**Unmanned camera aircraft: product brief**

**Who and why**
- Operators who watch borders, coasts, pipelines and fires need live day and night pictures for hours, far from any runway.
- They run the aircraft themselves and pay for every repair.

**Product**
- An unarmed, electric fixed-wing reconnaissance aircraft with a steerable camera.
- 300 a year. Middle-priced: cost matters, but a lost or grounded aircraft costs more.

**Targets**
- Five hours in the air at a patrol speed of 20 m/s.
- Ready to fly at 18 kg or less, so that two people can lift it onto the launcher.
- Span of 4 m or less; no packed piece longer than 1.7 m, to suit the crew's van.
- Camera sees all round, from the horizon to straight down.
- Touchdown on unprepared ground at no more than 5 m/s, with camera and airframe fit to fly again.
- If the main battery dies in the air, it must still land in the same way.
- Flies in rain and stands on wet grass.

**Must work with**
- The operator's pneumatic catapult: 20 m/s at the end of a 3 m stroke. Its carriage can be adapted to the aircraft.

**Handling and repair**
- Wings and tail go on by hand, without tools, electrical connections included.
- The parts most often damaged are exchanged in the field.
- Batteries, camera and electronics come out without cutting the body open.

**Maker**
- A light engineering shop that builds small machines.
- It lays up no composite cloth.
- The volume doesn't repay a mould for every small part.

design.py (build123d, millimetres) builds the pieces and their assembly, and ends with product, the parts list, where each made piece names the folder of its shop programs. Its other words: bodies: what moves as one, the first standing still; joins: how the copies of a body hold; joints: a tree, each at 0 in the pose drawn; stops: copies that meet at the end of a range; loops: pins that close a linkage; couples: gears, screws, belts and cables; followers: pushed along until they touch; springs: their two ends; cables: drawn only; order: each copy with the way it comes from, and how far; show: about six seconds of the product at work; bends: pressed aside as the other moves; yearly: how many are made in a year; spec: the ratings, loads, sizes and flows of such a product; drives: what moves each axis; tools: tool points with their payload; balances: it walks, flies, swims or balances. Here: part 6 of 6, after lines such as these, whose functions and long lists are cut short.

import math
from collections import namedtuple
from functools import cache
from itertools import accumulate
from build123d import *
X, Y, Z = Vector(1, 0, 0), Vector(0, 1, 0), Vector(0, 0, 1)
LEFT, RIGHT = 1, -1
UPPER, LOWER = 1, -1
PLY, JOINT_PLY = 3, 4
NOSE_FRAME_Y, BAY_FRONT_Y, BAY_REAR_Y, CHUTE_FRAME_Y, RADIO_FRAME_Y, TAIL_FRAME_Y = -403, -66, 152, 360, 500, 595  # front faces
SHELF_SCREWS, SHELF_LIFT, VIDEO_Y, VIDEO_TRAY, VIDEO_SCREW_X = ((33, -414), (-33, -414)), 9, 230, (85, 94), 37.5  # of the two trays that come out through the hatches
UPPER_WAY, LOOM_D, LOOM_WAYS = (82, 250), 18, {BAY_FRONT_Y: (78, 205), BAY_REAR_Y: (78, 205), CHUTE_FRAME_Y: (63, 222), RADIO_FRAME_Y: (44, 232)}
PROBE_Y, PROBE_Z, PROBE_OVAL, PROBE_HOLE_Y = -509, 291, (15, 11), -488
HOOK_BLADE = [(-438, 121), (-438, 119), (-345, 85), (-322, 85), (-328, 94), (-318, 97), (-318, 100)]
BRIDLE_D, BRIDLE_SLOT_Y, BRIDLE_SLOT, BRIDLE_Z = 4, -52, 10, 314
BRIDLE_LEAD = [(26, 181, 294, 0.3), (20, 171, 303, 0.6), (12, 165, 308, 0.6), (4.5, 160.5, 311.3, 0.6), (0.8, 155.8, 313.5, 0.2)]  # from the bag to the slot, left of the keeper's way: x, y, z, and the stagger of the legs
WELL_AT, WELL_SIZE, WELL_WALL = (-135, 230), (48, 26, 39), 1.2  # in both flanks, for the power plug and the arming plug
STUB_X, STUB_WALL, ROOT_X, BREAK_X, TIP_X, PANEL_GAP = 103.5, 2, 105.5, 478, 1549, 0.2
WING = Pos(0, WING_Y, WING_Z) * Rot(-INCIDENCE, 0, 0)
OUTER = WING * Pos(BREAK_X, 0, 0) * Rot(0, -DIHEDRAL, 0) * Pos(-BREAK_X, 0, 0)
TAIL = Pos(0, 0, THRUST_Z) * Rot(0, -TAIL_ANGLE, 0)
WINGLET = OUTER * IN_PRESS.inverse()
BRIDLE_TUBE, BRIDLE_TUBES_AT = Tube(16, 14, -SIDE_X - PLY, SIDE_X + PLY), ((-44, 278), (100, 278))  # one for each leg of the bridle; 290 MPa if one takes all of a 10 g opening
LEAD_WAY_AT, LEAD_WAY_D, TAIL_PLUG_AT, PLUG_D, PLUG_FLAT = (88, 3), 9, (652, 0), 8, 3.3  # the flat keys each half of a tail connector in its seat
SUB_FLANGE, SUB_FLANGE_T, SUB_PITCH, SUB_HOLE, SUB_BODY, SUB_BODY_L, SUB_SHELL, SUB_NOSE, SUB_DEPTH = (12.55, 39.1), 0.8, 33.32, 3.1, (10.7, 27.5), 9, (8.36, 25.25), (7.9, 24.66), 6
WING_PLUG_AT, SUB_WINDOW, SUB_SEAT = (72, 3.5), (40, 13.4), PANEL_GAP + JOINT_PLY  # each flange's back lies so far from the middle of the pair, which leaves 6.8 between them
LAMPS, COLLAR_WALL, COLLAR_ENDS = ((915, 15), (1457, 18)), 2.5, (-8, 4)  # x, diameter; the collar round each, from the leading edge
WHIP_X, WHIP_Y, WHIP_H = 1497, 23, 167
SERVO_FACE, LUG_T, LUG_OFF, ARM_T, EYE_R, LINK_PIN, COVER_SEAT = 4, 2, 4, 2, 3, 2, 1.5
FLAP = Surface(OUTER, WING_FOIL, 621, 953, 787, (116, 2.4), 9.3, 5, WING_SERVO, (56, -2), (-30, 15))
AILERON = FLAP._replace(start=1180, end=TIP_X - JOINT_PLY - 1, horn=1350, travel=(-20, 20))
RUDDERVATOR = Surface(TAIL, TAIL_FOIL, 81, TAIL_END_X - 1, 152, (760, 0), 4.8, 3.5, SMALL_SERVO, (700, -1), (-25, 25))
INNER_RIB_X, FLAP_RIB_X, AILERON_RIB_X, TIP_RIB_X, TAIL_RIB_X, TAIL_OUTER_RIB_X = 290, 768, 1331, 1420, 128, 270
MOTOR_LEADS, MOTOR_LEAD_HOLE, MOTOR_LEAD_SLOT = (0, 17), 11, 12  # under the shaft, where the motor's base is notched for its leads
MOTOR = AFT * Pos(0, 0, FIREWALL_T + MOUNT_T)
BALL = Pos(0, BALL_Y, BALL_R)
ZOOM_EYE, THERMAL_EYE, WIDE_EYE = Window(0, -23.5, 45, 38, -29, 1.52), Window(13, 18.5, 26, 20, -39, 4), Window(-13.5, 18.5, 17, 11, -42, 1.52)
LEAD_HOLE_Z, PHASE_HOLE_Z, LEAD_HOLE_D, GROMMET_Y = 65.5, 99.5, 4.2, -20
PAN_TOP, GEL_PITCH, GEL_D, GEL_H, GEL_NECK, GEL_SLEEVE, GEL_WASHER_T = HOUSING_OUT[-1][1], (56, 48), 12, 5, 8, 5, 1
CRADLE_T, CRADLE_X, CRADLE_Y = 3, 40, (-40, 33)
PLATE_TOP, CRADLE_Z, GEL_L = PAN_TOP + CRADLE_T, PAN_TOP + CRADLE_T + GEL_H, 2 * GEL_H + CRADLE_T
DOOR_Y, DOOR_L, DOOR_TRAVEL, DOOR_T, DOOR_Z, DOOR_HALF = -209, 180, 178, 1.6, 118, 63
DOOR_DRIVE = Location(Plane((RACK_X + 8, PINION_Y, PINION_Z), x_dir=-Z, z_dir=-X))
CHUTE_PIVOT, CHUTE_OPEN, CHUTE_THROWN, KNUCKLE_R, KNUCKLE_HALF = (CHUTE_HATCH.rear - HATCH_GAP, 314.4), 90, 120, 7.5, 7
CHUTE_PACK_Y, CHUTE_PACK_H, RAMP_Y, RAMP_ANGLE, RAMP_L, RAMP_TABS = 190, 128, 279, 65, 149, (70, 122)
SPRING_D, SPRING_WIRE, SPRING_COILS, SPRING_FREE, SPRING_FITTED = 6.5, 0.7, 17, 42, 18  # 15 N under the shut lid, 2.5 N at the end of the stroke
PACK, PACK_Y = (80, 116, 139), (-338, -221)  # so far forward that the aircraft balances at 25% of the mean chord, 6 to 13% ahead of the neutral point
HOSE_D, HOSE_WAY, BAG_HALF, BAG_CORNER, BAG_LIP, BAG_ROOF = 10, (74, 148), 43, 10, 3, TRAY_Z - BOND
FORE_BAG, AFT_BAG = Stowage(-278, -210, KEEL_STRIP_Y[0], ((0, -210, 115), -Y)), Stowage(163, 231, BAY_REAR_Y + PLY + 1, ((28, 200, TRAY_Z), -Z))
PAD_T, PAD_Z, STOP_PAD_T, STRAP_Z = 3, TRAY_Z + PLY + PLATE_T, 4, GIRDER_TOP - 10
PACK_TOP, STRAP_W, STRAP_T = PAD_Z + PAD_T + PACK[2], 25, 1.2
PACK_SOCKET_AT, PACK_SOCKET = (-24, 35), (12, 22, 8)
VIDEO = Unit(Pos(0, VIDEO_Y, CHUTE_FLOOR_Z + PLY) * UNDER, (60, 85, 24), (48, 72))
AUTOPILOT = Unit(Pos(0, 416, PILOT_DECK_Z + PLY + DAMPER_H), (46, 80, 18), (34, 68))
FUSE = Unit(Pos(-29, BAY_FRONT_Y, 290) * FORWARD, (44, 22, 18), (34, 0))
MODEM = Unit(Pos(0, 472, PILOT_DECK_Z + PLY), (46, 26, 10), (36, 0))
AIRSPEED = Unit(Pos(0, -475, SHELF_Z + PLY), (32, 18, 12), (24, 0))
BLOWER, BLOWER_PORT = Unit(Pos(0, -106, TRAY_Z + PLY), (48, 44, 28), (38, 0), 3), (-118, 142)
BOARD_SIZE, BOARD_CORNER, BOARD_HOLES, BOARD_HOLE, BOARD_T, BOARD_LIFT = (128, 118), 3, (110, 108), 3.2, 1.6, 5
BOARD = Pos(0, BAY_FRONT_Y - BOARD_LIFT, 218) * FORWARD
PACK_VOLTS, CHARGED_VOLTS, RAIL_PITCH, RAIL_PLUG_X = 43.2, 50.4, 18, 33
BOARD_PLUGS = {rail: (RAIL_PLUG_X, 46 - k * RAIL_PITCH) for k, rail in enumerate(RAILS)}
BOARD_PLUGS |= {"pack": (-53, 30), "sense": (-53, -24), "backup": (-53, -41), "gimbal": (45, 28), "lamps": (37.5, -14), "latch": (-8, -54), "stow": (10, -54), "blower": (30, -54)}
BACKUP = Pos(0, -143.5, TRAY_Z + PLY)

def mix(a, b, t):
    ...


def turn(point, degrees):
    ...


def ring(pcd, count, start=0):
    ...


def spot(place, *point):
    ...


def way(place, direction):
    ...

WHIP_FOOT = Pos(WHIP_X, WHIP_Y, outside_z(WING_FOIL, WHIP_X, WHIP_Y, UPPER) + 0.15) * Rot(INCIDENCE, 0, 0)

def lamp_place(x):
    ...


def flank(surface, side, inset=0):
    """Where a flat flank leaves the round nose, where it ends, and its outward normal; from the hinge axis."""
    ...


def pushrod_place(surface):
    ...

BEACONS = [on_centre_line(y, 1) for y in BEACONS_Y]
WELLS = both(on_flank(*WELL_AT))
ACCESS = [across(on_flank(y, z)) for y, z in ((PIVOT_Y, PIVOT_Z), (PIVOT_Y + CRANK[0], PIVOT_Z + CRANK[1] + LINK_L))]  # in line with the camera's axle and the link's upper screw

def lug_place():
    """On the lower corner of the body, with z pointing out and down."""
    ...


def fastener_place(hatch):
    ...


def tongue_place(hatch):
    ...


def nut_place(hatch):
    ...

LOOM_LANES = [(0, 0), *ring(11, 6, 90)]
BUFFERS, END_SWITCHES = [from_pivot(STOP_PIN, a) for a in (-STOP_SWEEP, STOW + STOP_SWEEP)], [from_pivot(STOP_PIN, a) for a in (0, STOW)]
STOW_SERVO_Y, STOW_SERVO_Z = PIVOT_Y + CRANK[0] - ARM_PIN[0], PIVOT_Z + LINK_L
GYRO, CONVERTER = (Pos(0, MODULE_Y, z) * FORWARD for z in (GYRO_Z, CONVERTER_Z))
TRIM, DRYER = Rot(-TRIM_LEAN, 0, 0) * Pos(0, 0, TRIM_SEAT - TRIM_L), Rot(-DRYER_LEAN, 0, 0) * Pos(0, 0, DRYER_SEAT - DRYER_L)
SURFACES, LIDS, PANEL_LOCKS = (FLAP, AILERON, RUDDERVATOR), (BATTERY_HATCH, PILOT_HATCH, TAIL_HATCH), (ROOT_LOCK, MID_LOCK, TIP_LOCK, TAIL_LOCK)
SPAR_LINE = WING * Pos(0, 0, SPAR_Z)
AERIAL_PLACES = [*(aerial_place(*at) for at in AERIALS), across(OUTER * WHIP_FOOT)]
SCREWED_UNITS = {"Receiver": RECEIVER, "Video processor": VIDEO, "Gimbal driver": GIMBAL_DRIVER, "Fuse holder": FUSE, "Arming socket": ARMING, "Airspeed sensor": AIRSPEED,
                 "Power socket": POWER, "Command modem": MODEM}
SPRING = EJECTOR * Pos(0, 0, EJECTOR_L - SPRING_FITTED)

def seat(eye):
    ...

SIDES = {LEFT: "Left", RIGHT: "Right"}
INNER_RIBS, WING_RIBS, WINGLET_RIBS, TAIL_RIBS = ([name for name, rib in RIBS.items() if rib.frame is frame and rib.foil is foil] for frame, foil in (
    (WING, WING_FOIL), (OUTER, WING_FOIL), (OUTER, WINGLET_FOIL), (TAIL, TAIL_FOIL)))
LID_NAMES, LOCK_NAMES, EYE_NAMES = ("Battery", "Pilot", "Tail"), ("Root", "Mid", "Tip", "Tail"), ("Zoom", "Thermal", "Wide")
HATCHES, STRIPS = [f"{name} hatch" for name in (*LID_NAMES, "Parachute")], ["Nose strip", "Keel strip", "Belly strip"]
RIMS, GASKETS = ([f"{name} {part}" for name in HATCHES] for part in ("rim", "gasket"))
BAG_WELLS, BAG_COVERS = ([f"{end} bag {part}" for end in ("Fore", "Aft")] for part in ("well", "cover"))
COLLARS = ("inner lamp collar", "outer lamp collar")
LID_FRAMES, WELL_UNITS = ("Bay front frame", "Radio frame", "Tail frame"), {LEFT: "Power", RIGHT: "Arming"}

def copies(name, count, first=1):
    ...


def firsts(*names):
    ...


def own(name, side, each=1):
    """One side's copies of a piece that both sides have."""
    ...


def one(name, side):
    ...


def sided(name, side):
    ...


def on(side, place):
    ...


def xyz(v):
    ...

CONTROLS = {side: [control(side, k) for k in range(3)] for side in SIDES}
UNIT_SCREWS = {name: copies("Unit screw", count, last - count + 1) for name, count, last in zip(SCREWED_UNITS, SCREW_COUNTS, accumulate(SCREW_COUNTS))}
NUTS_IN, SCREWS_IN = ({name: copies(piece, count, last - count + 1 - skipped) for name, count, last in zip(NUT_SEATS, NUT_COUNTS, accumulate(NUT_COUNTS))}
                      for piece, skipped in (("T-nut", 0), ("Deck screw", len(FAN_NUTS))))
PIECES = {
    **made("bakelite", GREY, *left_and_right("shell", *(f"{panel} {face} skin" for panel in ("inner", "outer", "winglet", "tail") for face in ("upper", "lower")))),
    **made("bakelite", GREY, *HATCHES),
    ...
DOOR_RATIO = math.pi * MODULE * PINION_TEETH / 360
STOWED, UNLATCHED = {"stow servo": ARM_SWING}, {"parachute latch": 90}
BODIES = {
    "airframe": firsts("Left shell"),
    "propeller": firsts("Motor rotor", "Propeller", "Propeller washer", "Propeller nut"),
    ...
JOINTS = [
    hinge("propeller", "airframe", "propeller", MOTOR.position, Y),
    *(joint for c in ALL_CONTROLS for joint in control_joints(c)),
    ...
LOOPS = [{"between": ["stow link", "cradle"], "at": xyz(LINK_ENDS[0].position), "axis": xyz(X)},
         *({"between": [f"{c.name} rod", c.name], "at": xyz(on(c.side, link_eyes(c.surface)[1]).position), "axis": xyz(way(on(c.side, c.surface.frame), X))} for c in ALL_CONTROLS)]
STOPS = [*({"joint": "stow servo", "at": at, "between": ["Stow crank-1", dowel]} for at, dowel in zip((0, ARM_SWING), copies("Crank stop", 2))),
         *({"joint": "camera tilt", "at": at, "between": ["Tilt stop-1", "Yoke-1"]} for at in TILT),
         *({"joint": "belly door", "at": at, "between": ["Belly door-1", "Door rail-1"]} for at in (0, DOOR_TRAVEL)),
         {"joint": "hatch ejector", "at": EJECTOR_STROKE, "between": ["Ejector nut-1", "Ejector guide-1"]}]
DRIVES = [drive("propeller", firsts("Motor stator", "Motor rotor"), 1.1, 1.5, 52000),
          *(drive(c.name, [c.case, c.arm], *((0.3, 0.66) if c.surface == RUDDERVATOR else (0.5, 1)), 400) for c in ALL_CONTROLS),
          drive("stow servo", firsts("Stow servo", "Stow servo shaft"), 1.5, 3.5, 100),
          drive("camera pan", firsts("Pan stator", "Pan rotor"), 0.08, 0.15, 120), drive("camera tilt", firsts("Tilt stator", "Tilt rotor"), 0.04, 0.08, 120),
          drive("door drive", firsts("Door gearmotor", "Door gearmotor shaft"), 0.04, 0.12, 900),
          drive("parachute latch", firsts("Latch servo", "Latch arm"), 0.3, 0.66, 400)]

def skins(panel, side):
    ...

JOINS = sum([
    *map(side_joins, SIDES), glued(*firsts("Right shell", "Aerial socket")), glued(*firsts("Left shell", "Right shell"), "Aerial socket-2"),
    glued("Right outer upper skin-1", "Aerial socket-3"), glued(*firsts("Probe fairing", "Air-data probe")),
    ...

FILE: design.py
# ================================================================ order of assembly
def put(names, *moves, **more):
    """One step. A name without a number is that piece's only copy; the moves lead from its place outward."""
    names = [name if name[0] == "@" or name[-1].isdigit() else f"{name}-1" for name in ([names] if isinstance(names, str) else names)]
    if len(moves) == 1:
        more |= {"from": xyz(moves[0].normalized()), "travel": round(moves[0].length)}
    elif moves:
        more["path"] = [xyz(move) for move in moves]
    return {"put": names, **more}


def group(name, steps, *moves, **more):
    """Built aside, then put in as one."""
    return [{"group": name, "steps": steps}, put(f"@{name}", *moves, **more)]


def screwed_on(name):
    out = way(SCREWED_UNITS[name].place, Z)
    return [put(name, out * 50), put(UNIT_SCREWS[name], out * -30)]


def screwed_down(deck_name, name):
    return [put(deck_name), put(NUTS_IN[deck_name], Z * -20), put(name, Z * 30), put(SCREWS_IN[deck_name], Z * 40)]


def fit_connector(side, k, out):
    """One of a side's four, from the face of its joint."""
    return [put((own("Panel socket", side, 2) + own("Panel plug", side, 2))[k], out * 30), put(own("Connector screw", side, 8)[2 * k:2 * k + 2], out * 30)]


def hang_surface(c):
    out, aft = (way(on(c.side, c.surface.frame), v) for v in (X * c.side, Y))
    down = way(on(c.side, c.surface.frame), (0, *tuple(flank(c.surface, LOWER)[2])[:2]))
    return [put(c.web, aft * 80), *group(c.name, [put(c.blade), *(put(tube, out * 330) for tube in c.tubes), put(c.horn, down * 30)], aft * 80),
            put(c.hinge_pins[0], out * -25, aft * 80), put(c.hinge_pins[1], out * 25, aft * 80)]


def fit_servo(c):
    out, down = (way(on(c.side, c.surface.frame), v) for v in (X * c.side, -Z))
    rod = way(on(c.side, pushrod_place(c.surface)), Z)
    link = [*group(f"{c.name} rod", [put(c.rod), *(put(pair[k], rod * out_by) for pair in (c.nuts, c.clevises) for k, out_by in enumerate((-20, 20)))], down * 30), put(c.pins, out * -8, down * 30)]
    cover = [put(c.cover, down * 40), put(c.screws, down * 40)]
    return [put(c.frame, down * 50), put([c.case, c.arm], down * 50), *(link + cover if c.surface == RUDDERVATOR else cover + link)]


def shell_steps(side):
    inward, tail = X * -side, way(on(side, TAIL), X * side)
    return group(f"{SIDES[side]} side".lower(), [
        put(sided("shell", side)), put(one("Stub rib", side), inward * 120),
        put([own(name, side, each)[0] for name, each in (("Wing lock dowel", 3), ("Incidence pin", 2), ("Plug carrier", 4))], inward * 140),
        *fit_connector(side, 0, -inward), put(one("Tail socket", side), tail * 30), put(f"Aerial socket-{1 + (side == LEFT)}", Z * -15, inward * 80),
        *group(f"{WELL_UNITS[side].lower()} well", [put(one("Plug well", side)), *screwed_on(f"{WELL_UNITS[side]} socket")], inward * 120),
        *([put("Tail block", inward * 60), put(STRIPS, inward * 60), put("Aft bag well", inward * 60)] if side == LEFT else [])], inward * -160)


def panel_steps(side):
    def n(*names):
        return [one(name, side) for name in names]

    (span, _, up), (out, aft, normal), (tail, _, tail_up) = ([way(on(side, frame), v) for v in (X * side, Y, Z)] for frame in (WING, OUTER, TAIL))
    carriers, dowels, pins, screws, short, long = (own(name, side, each) for name, each in (
        ("Plug carrier", 4), ("Wing lock dowel", 3), ("Incidence pin", 2), ("Lock screw", 4), ("Short lock sleeve", 2), ("Long lock sleeve", 2)))
    inner, outer, tip, fin = (skins(panel, side) for panel in ("inner", "outer", "winglet", "tail"))
    (flap, aileron, rudder), word = CONTROLS[side], SIDES[side].lower()
    cover = [put(outer[0], normal * 60)] if side == LEFT else group("aerial skin", [put(outer[0]), put("Aerial socket-3", Z * -30)], normal * 60)
    return [
        put(n("Wing root seal"), span * 200),
        *group(f"{word} inner panel", [
            put(n("Inner spar")), put(n("Inner rib", "Root rib"), span * -220), put(n("Inner end rib"), span * 30), put(carriers[2], span * 10, up * 40),
            put([carriers[1], dowels[1], pins[1]], span * -35, up * 40), *fit_connector(side, 1, span), *fit_connector(side, 2, -span),
            put(inner[1], up * -50), put(inner[0], up * 50), put(n("Root lock post"), up * 60), put(short[0], span * -20)], span * 200),
        put(screws[0], up * 30),
        *group(f"{word} outer panel", [
            put(n("Outer spar")), put(n("Outer joiner"), span * -160), put(n("Flap inner rib", "Outer root rib"), span * -320),
            put(carriers[3], out * 10, normal * 40), *fit_connector(side, 3, -out),
            put(n("Flap servo rib", "Flap outer rib", "Aileron inner rib"), span * 450), put(n("Tip spar"), span * 100),
            put(n("Aileron servo rib", "Spar end rib"), span * 120), put(n("Winglet rod"), out * 30), put(n("Tip rib"), out * 70), put(dowels[2], out * -35, normal * 40),
            *hang_surface(flap), *hang_surface(aileron), put(outer[1], normal * -60), *cover, put(n("Mid lock post"), normal * 60), put(long[0], out * -20),
            put(n("Inner lamp", "Outer lamp"), aft * -40), put([sided(collar, side) for collar in COLLARS], aft * -40), *fit_servo(flap), *fit_servo(aileron)], span * 180),
        put(screws[1], normal * 30),
        *group(f"{word} winglet", [put(tip[1]), put(n(*WINGLET_RIBS), normal * 40), put(tip[0], way(on(side, WINGLET), Z) * 60), put(n("Tip lock post"), normal * 45),
                                   put(long[1], out * -20)], out * 70),
        put(screws[2], normal * 30),
        put(n("Tail lock dowel"), tail * 40), put(n("Tail root seal"), tail * 30),
        *group(f"{word} tail panel", [
            put(n("Tail rod")), put(n("Tail hinge rib", "Tail servo rib"), tail * 100), *hang_surface(rudder), put(n("Tail outer rib"), Y * -120),
            put(n("Tail root rib"), tail * -60), put(n("Tail plug"), tail * -60),
            put(fin[1], tail_up * -50), put(fin[0], tail_up * 50), put(n("Tail tip"), tail * 30), put(n("Tail lock post"), tail_up * 40), put(short[1], tail * -20),
            *fit_servo(rudder)], tail * 70),
        put(screws[3], tail_up * 30)]


def lid_steps(k):
    name, front, up = LID_NAMES[k], tongue_place(LIDS[k]), way(fastener_place(LIDS[k]), Z)
    return [*group(f"{name.lower()} hatch", [put(f"{name} hatch"), put(f"Tongue-{k + 1}", way(front, Z) * -20)], way(front, Y) * 9, Z * 60,
                   turn={"at": xyz(spot(front, 0, -3, 0)), "axis": xyz(X), "angle": 8}), put(f"Wing screw-{k + 1}", up * 30)]


def hatch_block(k):
    name = f"{LID_NAMES[k]} hatch block"
    return group(name.lower(), [put(name), put(f"Hatch insert-{k + 1}", way(nut_place(LIDS[k]), Z) * 20)], Z * 40)


def tilt_hub(side, ring_name):
    out = X * side
    return [*group(f"{SIDES[side].lower()} hub", [put(one("Tilt hub", side)), put([one(f"Tilt bearing {r}", side) for r in ("outer", "inner")], out * 15),
                                                 put(ring_name, out * -15)], out * 40), put(own("Hub screw", side, 3), out * 30)]


CAMERA_STEPS = [
    put("Yoke"), put("Pan shaft", Z * 30), put("Lead sleeve", X * 45), put(copies("Yoke screw", 4), Z * -110),
    *group("ball", [put("Ball back"), put("Trim weight", way(TRIM, Z) * -12, Y * -80), put("Desiccant", way(DRYER, Z) * -12, Y * -80),
                    put(["Gyro", "Camera converter"], Y * -80), put(copies("Module screw", 4), Y * -80),
                    *tilt_hub(LEFT, "Tilt rotor"), *tilt_hub(RIGHT, "Tilt encoder ring")], Z * -110),
    *(step for side in SIDES for step in (put(one("Tilt axle", side), X * side * 40), put(own("Axle screw", side, 3), X * side * 30), put(one("Tilt stop", side), X * side * 20))),
    put("Axle sleeve", X * 30), put("Vent plug", X * -30), put("Tilt stator", X * -10, Y * -70), put("Tilt encoder", X * 10, Y * -70),
    *group("ball face", [put("Ball face"), put("Ball gasket", Y * 20), put([f"{eye} window" for eye in EYE_NAMES], Y * -40), *(put(f"{eye} camera", Y * 40) for eye in EYE_NAMES),
                         put(copies("Camera screw", 6), Y * 70)], Y * -100), put(copies("Face screw", 4), Y * -50),
    *(step for side in SIDES for step in (put(one("Cheek", side), X * side * 30), put(own("Cheek screw", side, 2), X * side * 30))),
    put(["Pan bearing outer-1", "Pan bearing inner-1"], Z * 50), put("Pan wave spring", Z * 50), put("Pan housing", Z * 50), put("Lead sleeve-2", Y * -20), put("Bearing spacer", Z * 50),
    put(["Pan bearing outer-2", "Pan bearing inner-2"], Z * 50), put(["Pan stator", "Pan rotor"], Z * 40), put("Pan nut", Z * 30),
    put("Pan encoder ring", Z * 20),
    *group("gimbal plate", [put("Gimbal plate"), put("Grommet", Z * 15), put("Pan encoder", Z * -20), put(copies("Encoder screw", 2), Z * 20)], Z * 30),
    put(copies("Housing screw", 4), Z * 30), put(["Slip ring", "Slip ring rotor"], Z * 50), put(copies("Slip ring screw", 3), Z * 30),
    *group("cradle", [put("Cradle"), put(copies("Gel bush", 4), Z * -15), put(copies("Gel bush", 4, 5), Z * 15), put(copies("Gel sleeve", 4), Z * 20), put("Pivot bush-1", X * 15),
                      put("Pivot bush-2", X * -15), put("Stop sleeve", X * -15), put("Stop screw", X * -25), put("Stop nut", X * 15)], Z * 70),
    put(copies("Gel washer", 4), Z * 20), put(copies("Gel screw", 4), Z * 30),
    put("Link washer-1", X * 20), put("Stow link", X * 20), put("Shoulder screw-1", X * 30), put("Link nut-1", X * -6, Y * -50)]
BAY_STEPS = [  # through the open belly of the finished body, as in service; both screws go straight in through the right flank
    *group("camera", CAMERA_STEPS, Z * 0.4, Y * 30, Z * -300), put("Wave spring", Z * -16, Y * 95, Z * -150),
    put(["Pivot screw", "Shoulder screw-2"], X * -170), put(copies("Blanking plug", 2), way(ACCESS[0], Z) * 20)]
HATCH_STEPS = [  # through the hatches of the finished body, as in service
    *group("shelf", [put("Receiver shelf"), *screwed_on("Receiver"), *screwed_on("Airspeed sensor")], Z * SHELF_LIFT, Y * 110, Z * 100), put(SCREWS_IN["Nose ledge"], Z * 100),
    *group("video tray", [put("Video tray"), *screwed_on("Video processor")], Z * 190), put(SCREWS_IN["Chute floor"], Z * 180),
    put("Blower", Z * 30, Y * -20, Z * 200), put(SCREWS_IN["Battery tray"], Z * 220),
    *(step for bag, cover in zip(copies("Airbag", 2), BAG_COVERS) for step in (put(bag, Z * -60), put(cover, Z * -40))),
    *group("hook", [put("Hook plate"), put("Catapult hook", Z * -30), put(copies("Hook screw", 4), Z * 20), put(copies("Hook nut", 4), Z * -50)], Y * 34, Z * 200,
           turn={"at": [0, NOSE_FRAME_Y + PLY, PAD_Z], "axis": xyz(X), "angle": 35}), put(copies("Tray screw", 4), Z * 200),
    put([*copies("Battery pad", 2), "Backup battery"], Z * 220), put("Battery pad-3", Z * 220),
    put(copies("Battery strap", 2), in_place="threaded"), put(copies("Battery", 2), Z * 220), put("Parachute", Z * 160),
    put(GASKETS, Z * 30), *(step for k in range(len(LIDS)) for step in lid_steps(k)),
    put("Keeper", Y * 11, Z * 40),  # hooked under the latch; the lid is shut on its adhesive, which sets it in its place
    *group("parachute hatch", [put("Parachute hatch"), put("Hatch hinge", Z * -40)], Z * CHUTE_THROWN, turn={"at": [0, *CHUTE_PIVOT], "axis": xyz(-X), "angle": CHUTE_OPEN}),
    put("Bridle tape", Z * 20)]
ORDER = [
    put("Bay rear frame"), put(["Latch servo", "Latch arm"], Y * 30), put(copies("Latch screw", 2), Y * 30), put(copies("Latch nut", 2), Y * -30),
    *group("ejector", [put("Ejector guide"), put("Hatch spring", Z * 30), put("Ejector pin", Z * 70), put("Ejector nut", Z * -15)], Y * 30), *screwed_on("Gimbal driver"),
    *group("left plate", [
        put("Left side plate"), put(NUTS_IN["Left side plate"], X * 20),
        *group("stow drive", [put("Servo seat"), *(put([f"Crank bearing {r}-{k}" for r in ("outer", "inner")], X * out) for k, out in ((1, -20), (2, 30))),
                              put(copies("Crank stop", 2), X * -20), put("Stow crank", X * -30), put(["Stow servo", "Stow servo shaft"], X * 30), put(copies("Stow servo screw", 4), X * 40)], X * -50),
        put(SCREWS_IN["Left side plate"], X * -40)], Y * -30),
    put("Right side plate", Y * -30), put(copies("Bridle tube", 2), X * 140), put("Pivot post", X * 70), put("Pivot sleeve", X * -70),
    *(step for side in SIDES for step in (put(own("Plate screw", side, 2), X * side * 60), put(own("Plate nut", side, 2), X * side * -30))),
    put(copies("Buffer", 2), X * 30), put(copies("Buffer screw", 2), X * -60), put(copies("Switch grommet", 2), X * -60), put(copies("End switch", 2), X * -60),
    *group("front frame", [
        put("Bay front frame"), put(copies("Loom grommet", 2), Y * -20), *screwed_on("Fuse holder"),
        *group("door drive", [put("Gearmotor holder"), put(["Door gearmotor", "Door gearmotor shaft"], X * -40), put("Pinion", X * -20), put("Pinion set screw", Z * -20)], Y * 30),
        put(copies("Holder screw", 2), Y * -40), put(copies("Board spacer", 4), Y * -30), put("Power board", Y * -30), put(copies("Board screw", 4), Y * -40),
        put(copies("Board nut", 4), Y * 40), *hatch_block(0)], Y * -60),
    *group("battery bay", [put("Battery stop"), *(put(one("Battery girder", side), X * side * 20) for side in SIDES), put("Battery tray", Z * -20),
                           put([*copies("Tray nut", 4), *NUTS_IN["Battery tray"]], Z * -30)], Y * -40),
    *group("nose frame", [put("Nose frame"), put("Nose doubler", Y * -20), put("Nose ledge", Y * -20), put(NUTS_IN["Nose ledge"], Z * -20), put("Stop pad", Y * 20)], Y * -60),
    *group("door", [put("Belly door"), put("Door rail-1", X * 20), put("Door rail-2", X * -20)], Z * -50), put("Fore bag well", Z * -50),
    *group("chute floor", [put("Chute floor"), put(NUTS_IN["Chute floor"], Z * -20)], Y * 40),
    *group("chute bay", [put("Chute ramp"), *(put(one("Chute wall", side), X * side * 20) for side in SIDES)], Y * 40),
    *group("chute frame", [put("Chute frame"), put(NUTS_IN["Chute frame"], Y * -20), put("Fan", Y * 30), put(copies("Fan screw", 4), Y * 40), *(step for side in SIDES for step in group(
        f"{SIDES[side].lower()} lug block", [put(one("Lug block", side)), put(one("Lug insert", side), way(on(side, lug_place()), Z) * 20)], Y * -30))], Y * 50),
    *group("radio deck", screwed_down("Radio deck", "Radio"), Y * 40),
    *group("pilot deck", [put("Autopilot"), put(copies("Damper", 4), Z * -20), put("Pilot deck", Z * -20), put(copies("Damper screw", 4), Z * -20), *screwed_on("Command modem")], Y * 40),
    *group("radio frame", [put("Radio frame"), put("Deck ledge", Y * -20), put(NUTS_IN["Deck ledge"], Z * -20)], Y * 30), put(SCREWS_IN["Deck ledge"], Z * 80), *hatch_block(1),
    *group("tail deck", screwed_down("Tail deck", "Motor controller"), Y * 40), put("Tail frame", Y * 30), *hatch_block(2), put("Air duct", Y * 5, Z * -60), put(RIMS, Z * 30),
    *shell_steps(LEFT), *shell_steps(RIGHT), put("Centre joiner", X * 420),
    *group("firewall", [put("Firewall"), put("Firewall grommet", Y * -20)], Y * 30), *BAY_STEPS,
    put("Air inlet", Z * -110), put("Air outlet", Z * 60), put("Probe fairing", Z * 50), put("Air-data probe", Y * -120), *(put(f"Beacon-{k}", way(place, Z) * 40) for k, place in enumerate(BEACONS, 1)),
    *(put(one(name, side), way(on(side, lug_place()), Z) * 50) for side in SIDES for name in ("Catapult lug", "Lug screw")), put(copies("Stub aerial", 2), Z * 40),
    *group("motor", [put(["Motor stator", "Motor rotor"]), put("Motor mount", Y * -20), put(copies("Motor screw", 4), Y * -20)], Y * 30), put(copies("Mount screw", 4), Y * 90),
    *HATCH_STEPS, *panel_steps(LEFT), *panel_steps(RIGHT), put("Whip aerial", Z * 30), put("Propeller", Y * 40), put("Propeller washer", Y * 30), put("Propeller nut", Y * 30),
    *(put(f"{name} plug", way(well, Z) * 40) for name, well in zip(WELL_UNITS.values(), WELLS))]

# ================================================================ cables
# Motor rail: two packs in series, 43.2 V, 50.4 V when charged, through the 40 A fuse and the arming plug in the right flank to the 63 V 60 A motor controller, and three phases to the motor.
#   The controller limits the packs' current to 32 A. Pulling the arming plug cuts the propeller off. Both packs are unplugged on top before they are lifted out.
# Power board: from the packs through a fuse of its own, 10 A, and the power plug in the left flank; 4.8 A at most. That plug's second circuit switches the backup battery,
#   which the service rail keeps charged. The sense lead gives the autopilot both batteries' voltages. Each voltage has its own family of keyed plug.
# Wing rail: power board, 8 V 5 A, by the autopilot's outputs and the panel plugs to four wing servos (1.1 A each), and nothing else.
# Tail rail: power board, 8 V 5 A, by the autopilot's outputs to two tail servos (0.7 A each), and nothing else.
# Service rail: power board, 8.3 V 5 A, by a fused plug and cores of their own to the lamps (0.25 A).
# Reserve rail: the service rail or the backup battery, 7.4 V, each through a diode, by a fused plug each to the stow servo (2.5 A), the latch servo (0.7 A) and the blower (1.5 A),
#   which work one after the other, each on a signal lead of its own from the autopilot; the blower stands still until its enable input is raised.
#   With the packs dead the camera is still drawn in, the parachute let out and the airbags filled.
# Payload rail: power board, 12 V 5 A, by one lead to the radio (1.2 A) and the fan, by another to the video processor (0.7 A) and the beacons, and, or else the backup battery, by a fused plug to the gimbal driver
#   (pan 1 A, tilt 0.8 A, door 0.3 A, both encoders, both end switches, and 0.5 A by the slip ring to the ball). In the ball the camera converter hands 12 V on to the zoom camera,
#   and makes 5 V for the thermal camera, the wide camera and the gyro, by which the gimbal driver holds the line of sight still.
#   A serial lead joins the gimbal driver to the autopilot, which so works the door and reads the end switches with radio and video processor dead.
# Avionics rail: power board, 5 V 1.8 A, made from the packs or the backup battery, each through a diode; to the autopilot, and from it to the receiver, the airspeed sensor and the command modem.
# The signal cores of servos, encoders, switches and the motor's Hall sensor run with the supply cores and aren't drawn, nor are the leads' plugs
RED, JET, SIGNAL, COAX = "red rubber", "black rubber", "grey rubber", "#6b4a2f rubber"
PAIR, PHASES, PILOT_REAR = (RED, JET), (RED, JET, "yellow rubber"), AUTOPILOT.place.position.Y + AUTOPILOT.size[1] / 2


def cable(d, cores, *stops):
    """One jacketed lead, or a bundle of cores, through points that lie on the airframe or are given as (body, point)."""
    cores = [cores] if isinstance(cores, str) else cores
    bodies, points = zip(*((stop[0], Vector(stop[1])) if isinstance(tuple(stop)[0], str) else ("airframe", Vector(stop)) for stop in stops))
    runs = [(b - a) / (b - a).length ** 2 for a, b in zip(points, points[1:])]
    ways = [(u + v).normalized() for u, v in zip(runs[:1] + runs, runs + runs[-1:])]
    planes = [Plane(p, x_dir=w.cross(X + Y + Z), z_dir=w) for p, w in zip(points, ways)]
    lanes = ring(d / math.sin(math.pi / len(cores)), len(cores)) if len(cores) > 1 else [(0, 0)]
    return [{"d": d, "finish": finish, "through": [[body, xyz(plane.from_local_coords(lane)), xyz(plane.z_dir)] for body, plane in zip(bodies, planes)]}
            for lane, finish in zip(lanes, cores)]


def through(x, y, z, toward=1):
    """Straight through a frame, toward the tail or the nose."""
    return [(x, y + PLY / 2 + 6 * k * toward, z) for k in (-1, 1)]


def loom(side, lane, *frames):
    """Along one wall, in one of the seven lanes of its holes."""
    u, v = LOOM_LANES[lane]
    return [p for y in frames for p in through(side * LOOM_WAYS[y][0] + u, y, LOOM_WAYS[y][1] + v)]


def beside(points):
    """A thin lead that shares another one's lane."""
    return [Vector(p) + Vector(0.9, 0, 0.9) for p in points]


def board_lead(plug, *onward, pin=0):
    u, v = BOARD_PLUGS[plug]
    return [spot(BOARD, u, v + pin, BOARD_T), spot(BOARD, u, v + pin, BOARD_T + 14), *onward]


def rail_lead(plug, side, lane, *frames):
    """From a plug of the power board, in a bow over its parts, into the loom."""
    start, way_on = board_lead(plug), loom(side, lane, *frames)
    a, b = start[-1], Vector(way_on[0][0], start[-1].Y, way_on[0][2])
    return [*start, *(mix(a, b, t) - Y * bow for t, bow in ((0.25, 12), (0.75, 12), (1, 0))), *way_on]


def well_lead(side, along, *onward):
    """From a socket, through the floor of its well."""
    return [*(spot(on(side, WELLS[0]), 0, 0, -WELL_SIZE[2] - back) + Y * along for back in (0, 10)), *onward]


def at_pilot(side, y):
    return [(side * 50, y - 8, 252), (side * 34, y, 264), (side * AUTOPILOT.size[0] / 2, y, 265)]


def from_bay(side, lane):
    """From the camera bay's upper hole to behind the parachute."""
    u, v = ring(11, 4)[lane % 4]
    return [*through(side * UPPER_WAY[0] + u, BAY_REAR_Y, UPPER_WAY[1] + v), *loom(side, lane, CHUTE_FRAME_Y)]

def panel_cables(side):
    def on_panel(frame, *points):
        return [spot(on(side, frame), side * x, y, z) for x, y, z in points]

    def outer(d, cores, lane, leaves, *onward):
        y, z = tuple(Vector(LEAD_WAY_AT) + Vector(ring(5, 5)[lane]))[:2]
        start = [(BREAK_X + reach + x, WING_PLUG_AT[0] + 4 * lane - 8, WING_PLUG_AT[1]) for x in (0, 15)]
        return cable(d, cores, *on_panel(OUTER, *start, *((x, y, z) for x in (BREAK_X + 90, BREAK_X + 120, leaves - 20, leaves)), *onward))

    def root(dy):
        y, z = WING_PLUG_AT
        return on_panel(WING, (ROOT_X - PANEL_GAP - reach, y + dy, z), (82, y + dy, z), (73, y + 12 + dy, -10))

    def inner(d, cores, dy, lane):
        y, z = WING_PLUG_AT
        ends = [(ROOT_X - PANEL_GAP + reach, 15), (BREAK_X - reach, -15)]
        first, last = ([(x + step * k, y + dy, z) for k in (0, 1)] for x, step in ends)
        return cable(d, cores, *on_panel(WING, *first, *((INNER_RIB_X + x, LEAD_WAY_AT[0] + lane, LEAD_WAY_AT[1]) for x in (-80, -40, 40, 80)), *last[::-1]))

    def to_servo(s, lane):
        x = s.horn + SERVO_FACE + s.servo.deep - 2.5
        return outer(1.2, PAIR, lane, x - 30, (x - 8, 85, 0), (x, 73, -3), (x, s.servo_at[0] + s.servo.back, -3))

    def to_lamp(k, lane, *over):
        x = LAMPS[k][0]
        return outer(1, PAIR, lane, x - 27, (x - 7, 80, 7), *((x, y, z) for y, z in over), tuple(spot(lamp_place(x), 0, 0, -22)))

    reach = SUB_SEAT + SUB_BODY_L
    lamp_way = [(-74, 60, 236), (-78, 10, 210), *rail_lead("lamps", RIGHT, 6, BAY_FRONT_Y)[::-1]] if side == RIGHT else [
        (72, 104, 254), (56, 116, 254), (0, 128, 258), (-56, 116, 254), (-72, 104, 254), *(Vector(-p.X, p.Y, p.Z) for p in root(-6)[::-1])]
    leads = [cable(2, PAIR, *root(6), *from_bay(side, 6), *at_pilot(side, 388)), inner(2, PAIR, 6, 2), cable(1, PAIR, *root(-6), *lamp_way), inner(1, PAIR, -6, -3),
             to_servo(FLAP, 0), to_servo(AILERON, 1), to_lamp(0, 2, (35, 16), (0, 19), (-36, 10)), to_lamp(1, 3, (62, 10), (20, 6)),
             cable(1.2, PAIR, (side * 14, PILOT_REAR, 268), *through(side * 16, RADIO_FRAME_Y, 268), *through(side * 12, TAIL_FRAME_Y, 252),
                   *on_panel(TAIL, (22, 640, 2), (33, *TAIL_PLUG_AT), (41.5, *TAIL_PLUG_AT))),
             cable(1.2, PAIR, *on_panel(TAIL, *((x, *TAIL_PLUG_AT) for x in (67.5, 120, 134)), (143, 668, -1), (152, 682, -1), (160, 683, -1)))]
    whip = [outer(2, COAX, 4, WHIP_X - 37, (WHIP_X - 9, 80, 7), (WHIP_X, 62, 9.5), (WHIP_X, WHIP_Y + 20, 1), (WHIP_X, WHIP_Y + 6, -3), tuple(spot(WHIP_FOOT, 0, 0, -10))),
            cable(2, COAX, *root(0), *from_bay(side, 5), (-54, 420, 226), (-44, 460, 246), (-34, 471, 253), spot(MODEM.place, -MODEM.size[0] / 2, 0, 5)),
            inner(2, COAX, 0, -1)]
    return sum(leads + (whip if side == RIGHT else []), [])


def yoke_lead(cores, lane, *onward):
    """From the slip ring, out of the pan shaft, under the left cheek and in through the tilt axle."""
    path = [(0, 80), (0, 71), (3.5, LEAD_HOLE_Z), (13, LEAD_HOLE_Z), (22, 64.3), (34, 51), (43.3, 39), (43.3, 25), (47, 14), (49.5, 5), (46, 0), (43, 0), (27, 0), (24, 0)]
    return cable(0.5, cores, *(("yoke", spot(BALL, x, lane, z)) for x, z in path), *((body, spot(BALL, *p)) for body, p in onward))


def on_gimbal(body, *points):
    return [(body, spot(BALL, *p)) for p in points]


def camera_loop(d, cores, x, *start):
    """Up through the cradle's web, tied to its rear bar, and slack to a tie behind the centre joiner. The loop is longest with the camera lowered."""
    web = CRADLE_Z + CRADLE_T
    return cable(d, cores, *on_gimbal("cradle", *start, (x, 10, web + 7), (x, CRADLE_Y[1] - 9, web + 3), (x, CRADLE_Y[1] + 2, web + 8)),
                 *(SPAR_LINE.position + Vector(x, y, z) for y, z in ((7, -21), (12, -11), (23, -5), (40, -9))), (x, 84, 256), (x, 120, 246), (x, 144, 244))


def bridle():
    """From the parachute's bag past the keeper and along the slot in the back, each leg round its tube. The legs meet 600 above the centre of gravity, so that the aircraft hangs level."""
    def leg(x, y, z):
        turns = [Vector(x + 0.2 * k * x, y, z) + Vector(0, *turn((BRIDLE_TUBE.d / 2 + BRIDLE_D / 2, 0), 170 + 30 * k)) for k in range(14)]
        return cable(BRIDLE_D, "yellow fabric", (28 + x, CHUTE_PACK_Y, 284), *((u + x, v - lag * x, w) for u, v, w, lag in BRIDLE_LEAD),
                     *((x, v, BRIDLE_Z) for v in (151, *range(140, y + 30, -20), y + 22)), (x, y + 4, BRIDLE_Z - 5), (x, y - 7, z + 16), *turns)

    return sum((leg(side * (BRIDLE_D / 2 + 0.1), *at) for side, at in zip(SIDES, BRIDLE_TUBES_AT)), [])


def from_pack(k, pole, *onward):
    """From one pole of a pack's socket."""
    x, y, z = PACK_SOCKET_AT[0], PACK_Y[k] + PACK_SOCKET_AT[1] + 5.5 * pole, PACK_TOP + PACK_SOCKET[2]
    return [(x, y, z), (x, y, z + 5), *onward]


MAIN_WAY, FUSE_FACE, BLOWER_TOP = (BAY_FRONT_Y, BAY_REAR_Y, CHUTE_FRAME_Y), FUSE.place.position - Y * FUSE.size[2], spot(BLOWER.place, 0, 0, BLOWER.size[2])
VIDEO_FRONT, VIDEO_REAR = (VIDEO_Y + end * VIDEO.size[1] / 2 for end in (-1, 1))
CABLES = sum([
    cable(4, RED, *from_pack(0, 1, (-23, -286, 295), (-22, -245, 295), (-23, -203, 295)), *from_pack(1, -1)[::-1]),
    cable(4, RED, *from_pack(1, 1, (-23, -168, 295), (-24, -135, 293), FUSE_FACE - Y * 20, FUSE_FACE)),
    cable(HOSE_D, "white rubber", (0, BLOWER_PORT[0] - HOSE_D / 2 - 2, 115), (0, -160, 115), (0, FORE_BAG.rear - 6, 115)),
    cable(HOSE_D, "white rubber", (BLOWER.size[0] / 2 + 8, *BLOWER_PORT), (48, *BLOWER_PORT), (66, -109, 144), (HOSE_WAY[0], -88, 147),
          *through(HOSE_WAY[0], BAY_FRONT_Y, HOSE_WAY[1]), *through(HOSE_WAY[0], BAY_REAR_Y, HOSE_WAY[1]), (69, 183, 148), (51, 198, 146), (34, 200, 136), (28, 200, 126), (28, 200, 122.7)),
    cable(1.4, PAIR, *board_lead("blower", (24, -95, 163), BLOWER_TOP + Vector(12, 6, 6), BLOWER_TOP + Vector(10, 6, 0))),
    cable(1.2, SIGNAL, BLOWER_TOP + Vector(10, -4, 0), BLOWER_TOP + Vector(12, -4, 12), (34, -112, 214), (52, -110, 221), (74, -102, 212), (83, -86, 205),
          *beside(loom(LEFT, 5, *MAIN_WAY)), *at_pilot(LEFT, 439)),
    cable(4, RED, *well_lead(RIGHT, 5, (-36, -126, 252), (-20, -115, 275), FUSE_FACE + X * 12 - Y * 14, FUSE_FACE + X * 12)),
    cable(4, RED, *well_lead(RIGHT, -5, (-36, -136, 236), (-36, -124, 219), (-52, -114, 211), (-72, -98, 210)), *loom(RIGHT, 1, *MAIN_WAY, RADIO_FRAME_Y), (-36, 528, 229), (-20, 536, 224)),
    cable(4, JET, *from_pack(0, -1, (-34, -310, 293), (-52, -308, 285)), (-68, -294, 255), (-76, -240, 208), (-78, -170, 200), *loom(RIGHT, 4, *MAIN_WAY, RADIO_FRAME_Y), (-38, 544, 222), (-20, 554, 222)),
    cable(3.5, PHASES, (0, 583, 225), *through(0, TAIL_FRAME_Y, 231), (-12, 650, 222), (-12, 700, 221), *(spot(MOTOR, *MOTOR_LEADS, z) for z in (-40, -12, 5))),
    cable(2, RED, *well_lead(LEFT, 7, (30, -124, 258), (-20, -112, 292), FUSE_FACE - X * 12 - Y * 12, FUSE_FACE - X * 12)),
    cable(2, RED, *well_lead(LEFT, 2.5, (20, -128, 250), (-30, -112, 260), (-50, -100, 254), *board_lead("pack", pin=2)[::-1])),
    cable(2, JET, *board_lead("pack", (-54, -104, 256), (-54, -130, 266), (-54, -270, 274), (-48, -300, 284), (-34, -307, 289), *from_pack(0, -1)[::-1], pin=-2)),
    cable(1.6, RED, *well_lead(LEFT, -7, (38, -142, 232), (34, -144, 160), (36, -144, 140), spot(BACKUP, 27, 0, 7))),
    cable(1.6, RED, *well_lead(LEFT, -2.5, (20, -134, 228), (-30, -112, 190), (-50, -98, 181), *board_lead("backup", pin=2)[::-1])),
    cable(1.6, JET, *board_lead("backup", (-48, -98, 173), (-37, -116, 165), (-36, -139, 141), spot(BACKUP, -27, 0, 7), pin=-2)),
    cable(2, PAIR, *rail_lead("wing", LEFT, 1, *MAIN_WAY), *at_pilot(LEFT, 402)), cable(2, PAIR, *rail_lead("tail", LEFT, 4, *MAIN_WAY), *at_pilot(LEFT, 410)),
    cable(1.6, PAIR, *rail_lead("avionics", LEFT, 2, *MAIN_WAY), *at_pilot(LEFT, 418)), cable(2.5, SIGNAL, *rail_lead("sense", RIGHT, 3, *MAIN_WAY), *at_pilot(RIGHT, 412)),
    cable(2, PAIR, *rail_lead("gimbal", LEFT, 3, BAY_FRONT_Y), (76, 70, 205), (68, 116, 238), (50, 130, 243), (28, 146, 242)),
    cable(1.6, PAIR, *rail_lead("payload", RIGHT, 2, *MAIN_WAY), (-54, 388, 214), (-42, 401, 202), (-31, 404, 200)), cable(1, PAIR, (-20, 368, 213), (-28, 369, 212), (-29, 373, 203), (-24, 380, 200)),
    cable(1.6, PAIR, *rail_lead("payload", RIGHT, 0, *MAIN_WAY[:2]), (-72, 190, 196), (-62, 225, 164), (-46, 250, 156), (-30, 254, 156)),
    cable(1.6, PAIR, *rail_lead("stow", LEFT, 6, BAY_FRONT_Y), (86, 20, 216), (90, 42, 230), (90, 38, 242), (90, STOW_SERVO_Y + 10, STOW_SERVO_Z - 2)),
    cable(1.4, SIGNAL, (90, STOW_SERVO_Y + 10, STOW_SERVO_Z + 3), (88, 50, 249), *from_bay(LEFT, 3), *at_pilot(LEFT, 395)),
    cable(1.2, PAIR, *rail_lead("latch", RIGHT, 5, BAY_FRONT_Y), (-74, 70, 206), (-70, 96, 242), (-52, 108, 248), (-30, 126, 266), (-10, 138, 276), (-6, BAY_REAR_Y, 276)),
    cable(1.2, SIGNAL, (-12, BAY_REAR_Y, 272), (-14, 142, 271), (-45, 126, 252), (-70, 124, 248), *from_bay(RIGHT, 0), *at_pilot(RIGHT, 398)),
    cable(1.2, SIGNAL, (-28, 146, 249), (-36, 144, 249), (-50, 131, 249), (-68, 127, 250), *beside(from_bay(RIGHT, 0)), *at_pilot(RIGHT, 405)),
    cable(1.4, PAIR, (27, -428, 261), (50, -430, 258), (69, -428, 240), (70, -421, 215), *through(69, NOSE_FRAME_Y, 209), (76, -250, 207), *loom(LEFT, 0, *MAIN_WAY), *at_pilot(LEFT, 426)),
    cable(1.2, PAIR, spot(AIRSPEED.place, 16, 0, 6), (34, -472, 257), (50, -455, 240), (60, -425, 212), *through(62, NOSE_FRAME_Y, 204), (72, -250, 203), *loom(LEFT, 5, *MAIN_WAY), *at_pilot(LEFT, 434)),
    cable(2.5, "white rubber", (0, PROBE_Y + 12, PROBE_Z), (0, PROBE_HOLE_Y - 3, PROBE_Z), (0, PROBE_HOLE_Y, PROBE_Z - 4), (0, PROBE_HOLE_Y, 280), (10, -500, 262),
          (22, -498, 240), (0, -506, 232), (-12, -504, 250), spot(AIRSPEED.place, 0, -18, 6), spot(AIRSPEED.place, 0, -9, 6)),
    cable(1.2, PAIR, (0, PILOT_REAR, 269), *through(0, RADIO_FRAME_Y, 269), (3, 524, 255), (3, 530, 244), (3, 530, 235)),
    cable(1.2, (*PAIR, SIGNAL), spot(MODEM.place, MODEM.size[0] / 2, 0, 5), (32, 470, 255), (35, 462, 260), (32, 454, 264), (23, 452, 265)),
    cable(3, SIGNAL, (23, 444, 265), (34, 444, 264), (44, 444, 245), (44, 444, 212), (31, 444, 201)),
    cable(2.5, COAX, (-31, 440, 200), (-44, 438, 208), (-44, 430, 245), *(spot(AERIAL_PLACES[0], 0, 0, z) for z in (-24, -10))),
    cable(2.5, COAX, (16, 470, 203), (18, 484, 212), *through(20, RADIO_FRAME_Y, 233), (22, 520, 241), *through(19, TAIL_FRAME_Y, 260), *(spot(AERIAL_PLACES[1], 0, 0, z) for z in (-18, -10))),
    cable(3, SIGNAL, (24, VIDEO_REAR, 156), (26, 300, 150), (32, 335, 154), *through(34, CHUTE_FRAME_Y, 155), (43, 390, 168), (46, 404, 192), (31, 416, 200)),
    *(cable(1, PAIR, spot(place, 0, 0, -8), spot(place, -4 * k, 0, -18), (-10 * k, 300, 138), (-10 * k, 286, 154), (-10 * k, VIDEO_REAR, 156)) for k, place in enumerate(BEACONS, 1)),
    cable(3, SIGNAL, (10, 144, 215), (10, 140, 180), (10, 139, 160), *through(10, BAY_REAR_Y + 2, 149), (10, 174, 155), (10, VIDEO_FRONT, 156)),
    cable(1.2, PAIR, spot(DOOR_DRIVE, 0, 0, -34), (1, -53, 133), (14, -59, 165), (18, -59, 200), (22, -56, 235), (22, -30, 258), (20, 110, 252), (18, 140, 244)),
    *(cable(1, PAIR, (-72, y, z), (-79, y + 3, z + 4), (-71, 84 + k * 6, 222), (-66, 112 + k * 4, 238), (-50, 128 + k * 4, 242), (-28, 146, 238 + k * 4)) for k, (y, z) in enumerate(END_SWITCHES)),
    camera_loop(1.6, (*PAIR, SIGNAL), 0, (0, 0, 114), (0, 2.5, 120.5)), camera_loop(1, PAIR, -7, (0, GROMMET_Y, PAN_TOP), (0, GROMMET_Y, 114), (-5, -10, 123)),
    camera_loop(1, PHASES, 7, *((0, *p) for p in ((-19, 95), (-20, 98.2), (-23.5, PHASE_HOLE_Z), (-33.5, PHASE_HOLE_Z), (-36, 102), (-35, 108), (-28, 112.5))), (2, -24, 118), (6, -12, 123)),
    yoke_lead((*PAIR, SIGNAL), 0, ("ball", (14, 1, 1)), ("ball", (8, 12, 3)), ("ball", (4, 27, 11)), ("ball", (4, 36, 11))), yoke_lead(PHASES, 1, ("yoke", (20, 4, 0)), ("yoke", (24.8, 10, 0))),
    yoke_lead(PAIR, -1, ("yoke", (-15, -1, 0)), ("yoke", (-27, -9, 0))),
    *(cable(0.8, (*PAIR, SIGNAL), *on_gimbal("ball", spot(CONVERTER, *start, 4), spot(CONVERTER, *start, 9), *onward)) for start, onward in (
        ((-4, -3), ((-7, 23, 3), (-8, 21, -5.5))), ((4, 3), ((12, 14, 18.5), (13, 4, 18.5))), ((-4, 3), ((-13, 2, 18.5), (-13.5, -8, 18.5))), ((0, -3), ((0, 28, 5), (0, 31, -1), spot(GYRO, 0, 3, 4))))),
    *map(panel_cables, SIDES), bridle()], [])


def surfaces(flap=0, roll=0, pitch=0, yaw=0):
    return {"left flap": flap, "right flap": flap, "left aileron": roll, "right aileron": -roll, "left ruddervator": pitch + yaw, "right ruddervator": pitch - yaw}


product = {
    "name": "Fixed-wing camera aircraft",
    "yearly": 300,
    "pieces": PIECES,
    "bodies": BODIES,
    "joins": JOINS,
    "joints": JOINTS,
    "loops": LOOPS,
    "stops": STOPS,
    "couples": [{"follows": "belly door", "drive": "door drive", "ratio": DOOR_RATIO, "between": ["Belly door-1", "Pinion-1"]}],
    "springs": [{"copy": "Hatch spring-1", "from": ["airframe", xyz(SPRING.position)], "to": ["ejector", xyz(spot(SPRING, 0, 0, SPRING_FITTED))]}],
    "followers": [{"joint": "hatch ejector", "between": ["Ejector pin-1", "Keeper-1"], "toward": 1}],
    "bends": [[buffer, piece] for buffer in copies("Buffer", 2) for piece in firsts("Stop screw", "Stop sleeve")],
    "drives": DRIVES,
    "tools": [{"on": "Zoom window-1", "at": xyz(seat(ZOOM_EYE).position), "payload_kg": 0}],  # the payload is the camera itself
    "balances": True,
    "cables": CABLES,
    "order": ORDER,
    "show": [
        {"move": {"propeller": 720, **surfaces(flap=-30, pitch=20), "camera tilt": 35, "camera pan": -50}, "seconds": 1.2},
        {"move": {"propeller": 1440, **surfaces(roll=20, yaw=25), "camera tilt": 90, "camera pan": 120}, "seconds": 1.2},
        {"move": {"propeller": 2160, **surfaces(roll=-20, yaw=-25), "camera tilt": 0, "camera pan": 0}, "seconds": 1.2},
        {"move": {"propeller": 2700, **surfaces(), **STOWED}, "seconds": 1.2},
        {"move": {"propeller": 2880, "door drive": round(DOOR_TRAVEL / DOOR_RATIO), **UNLATCHED}, "seconds": 1.2},
        {"move": {"parachute hatch.turn": CHUTE_OPEN}, "seconds": 0.5},
        {"move": {"parachute hatch.slide": CHUTE_THROWN}, "seconds": 0.3}],
    "spec": {"size": [3400, 1490, 473], "grams": 14000, "volts": PACK_VOLTS, "run_hours": 5,
             "loads": [{"on": "Catapult hook-1", "newtons": 1200, "way": xyz(-Y), "at": [0, *HOOK_BLADE[4]]}]}}  # 20 m/s in a stroke of 3 m
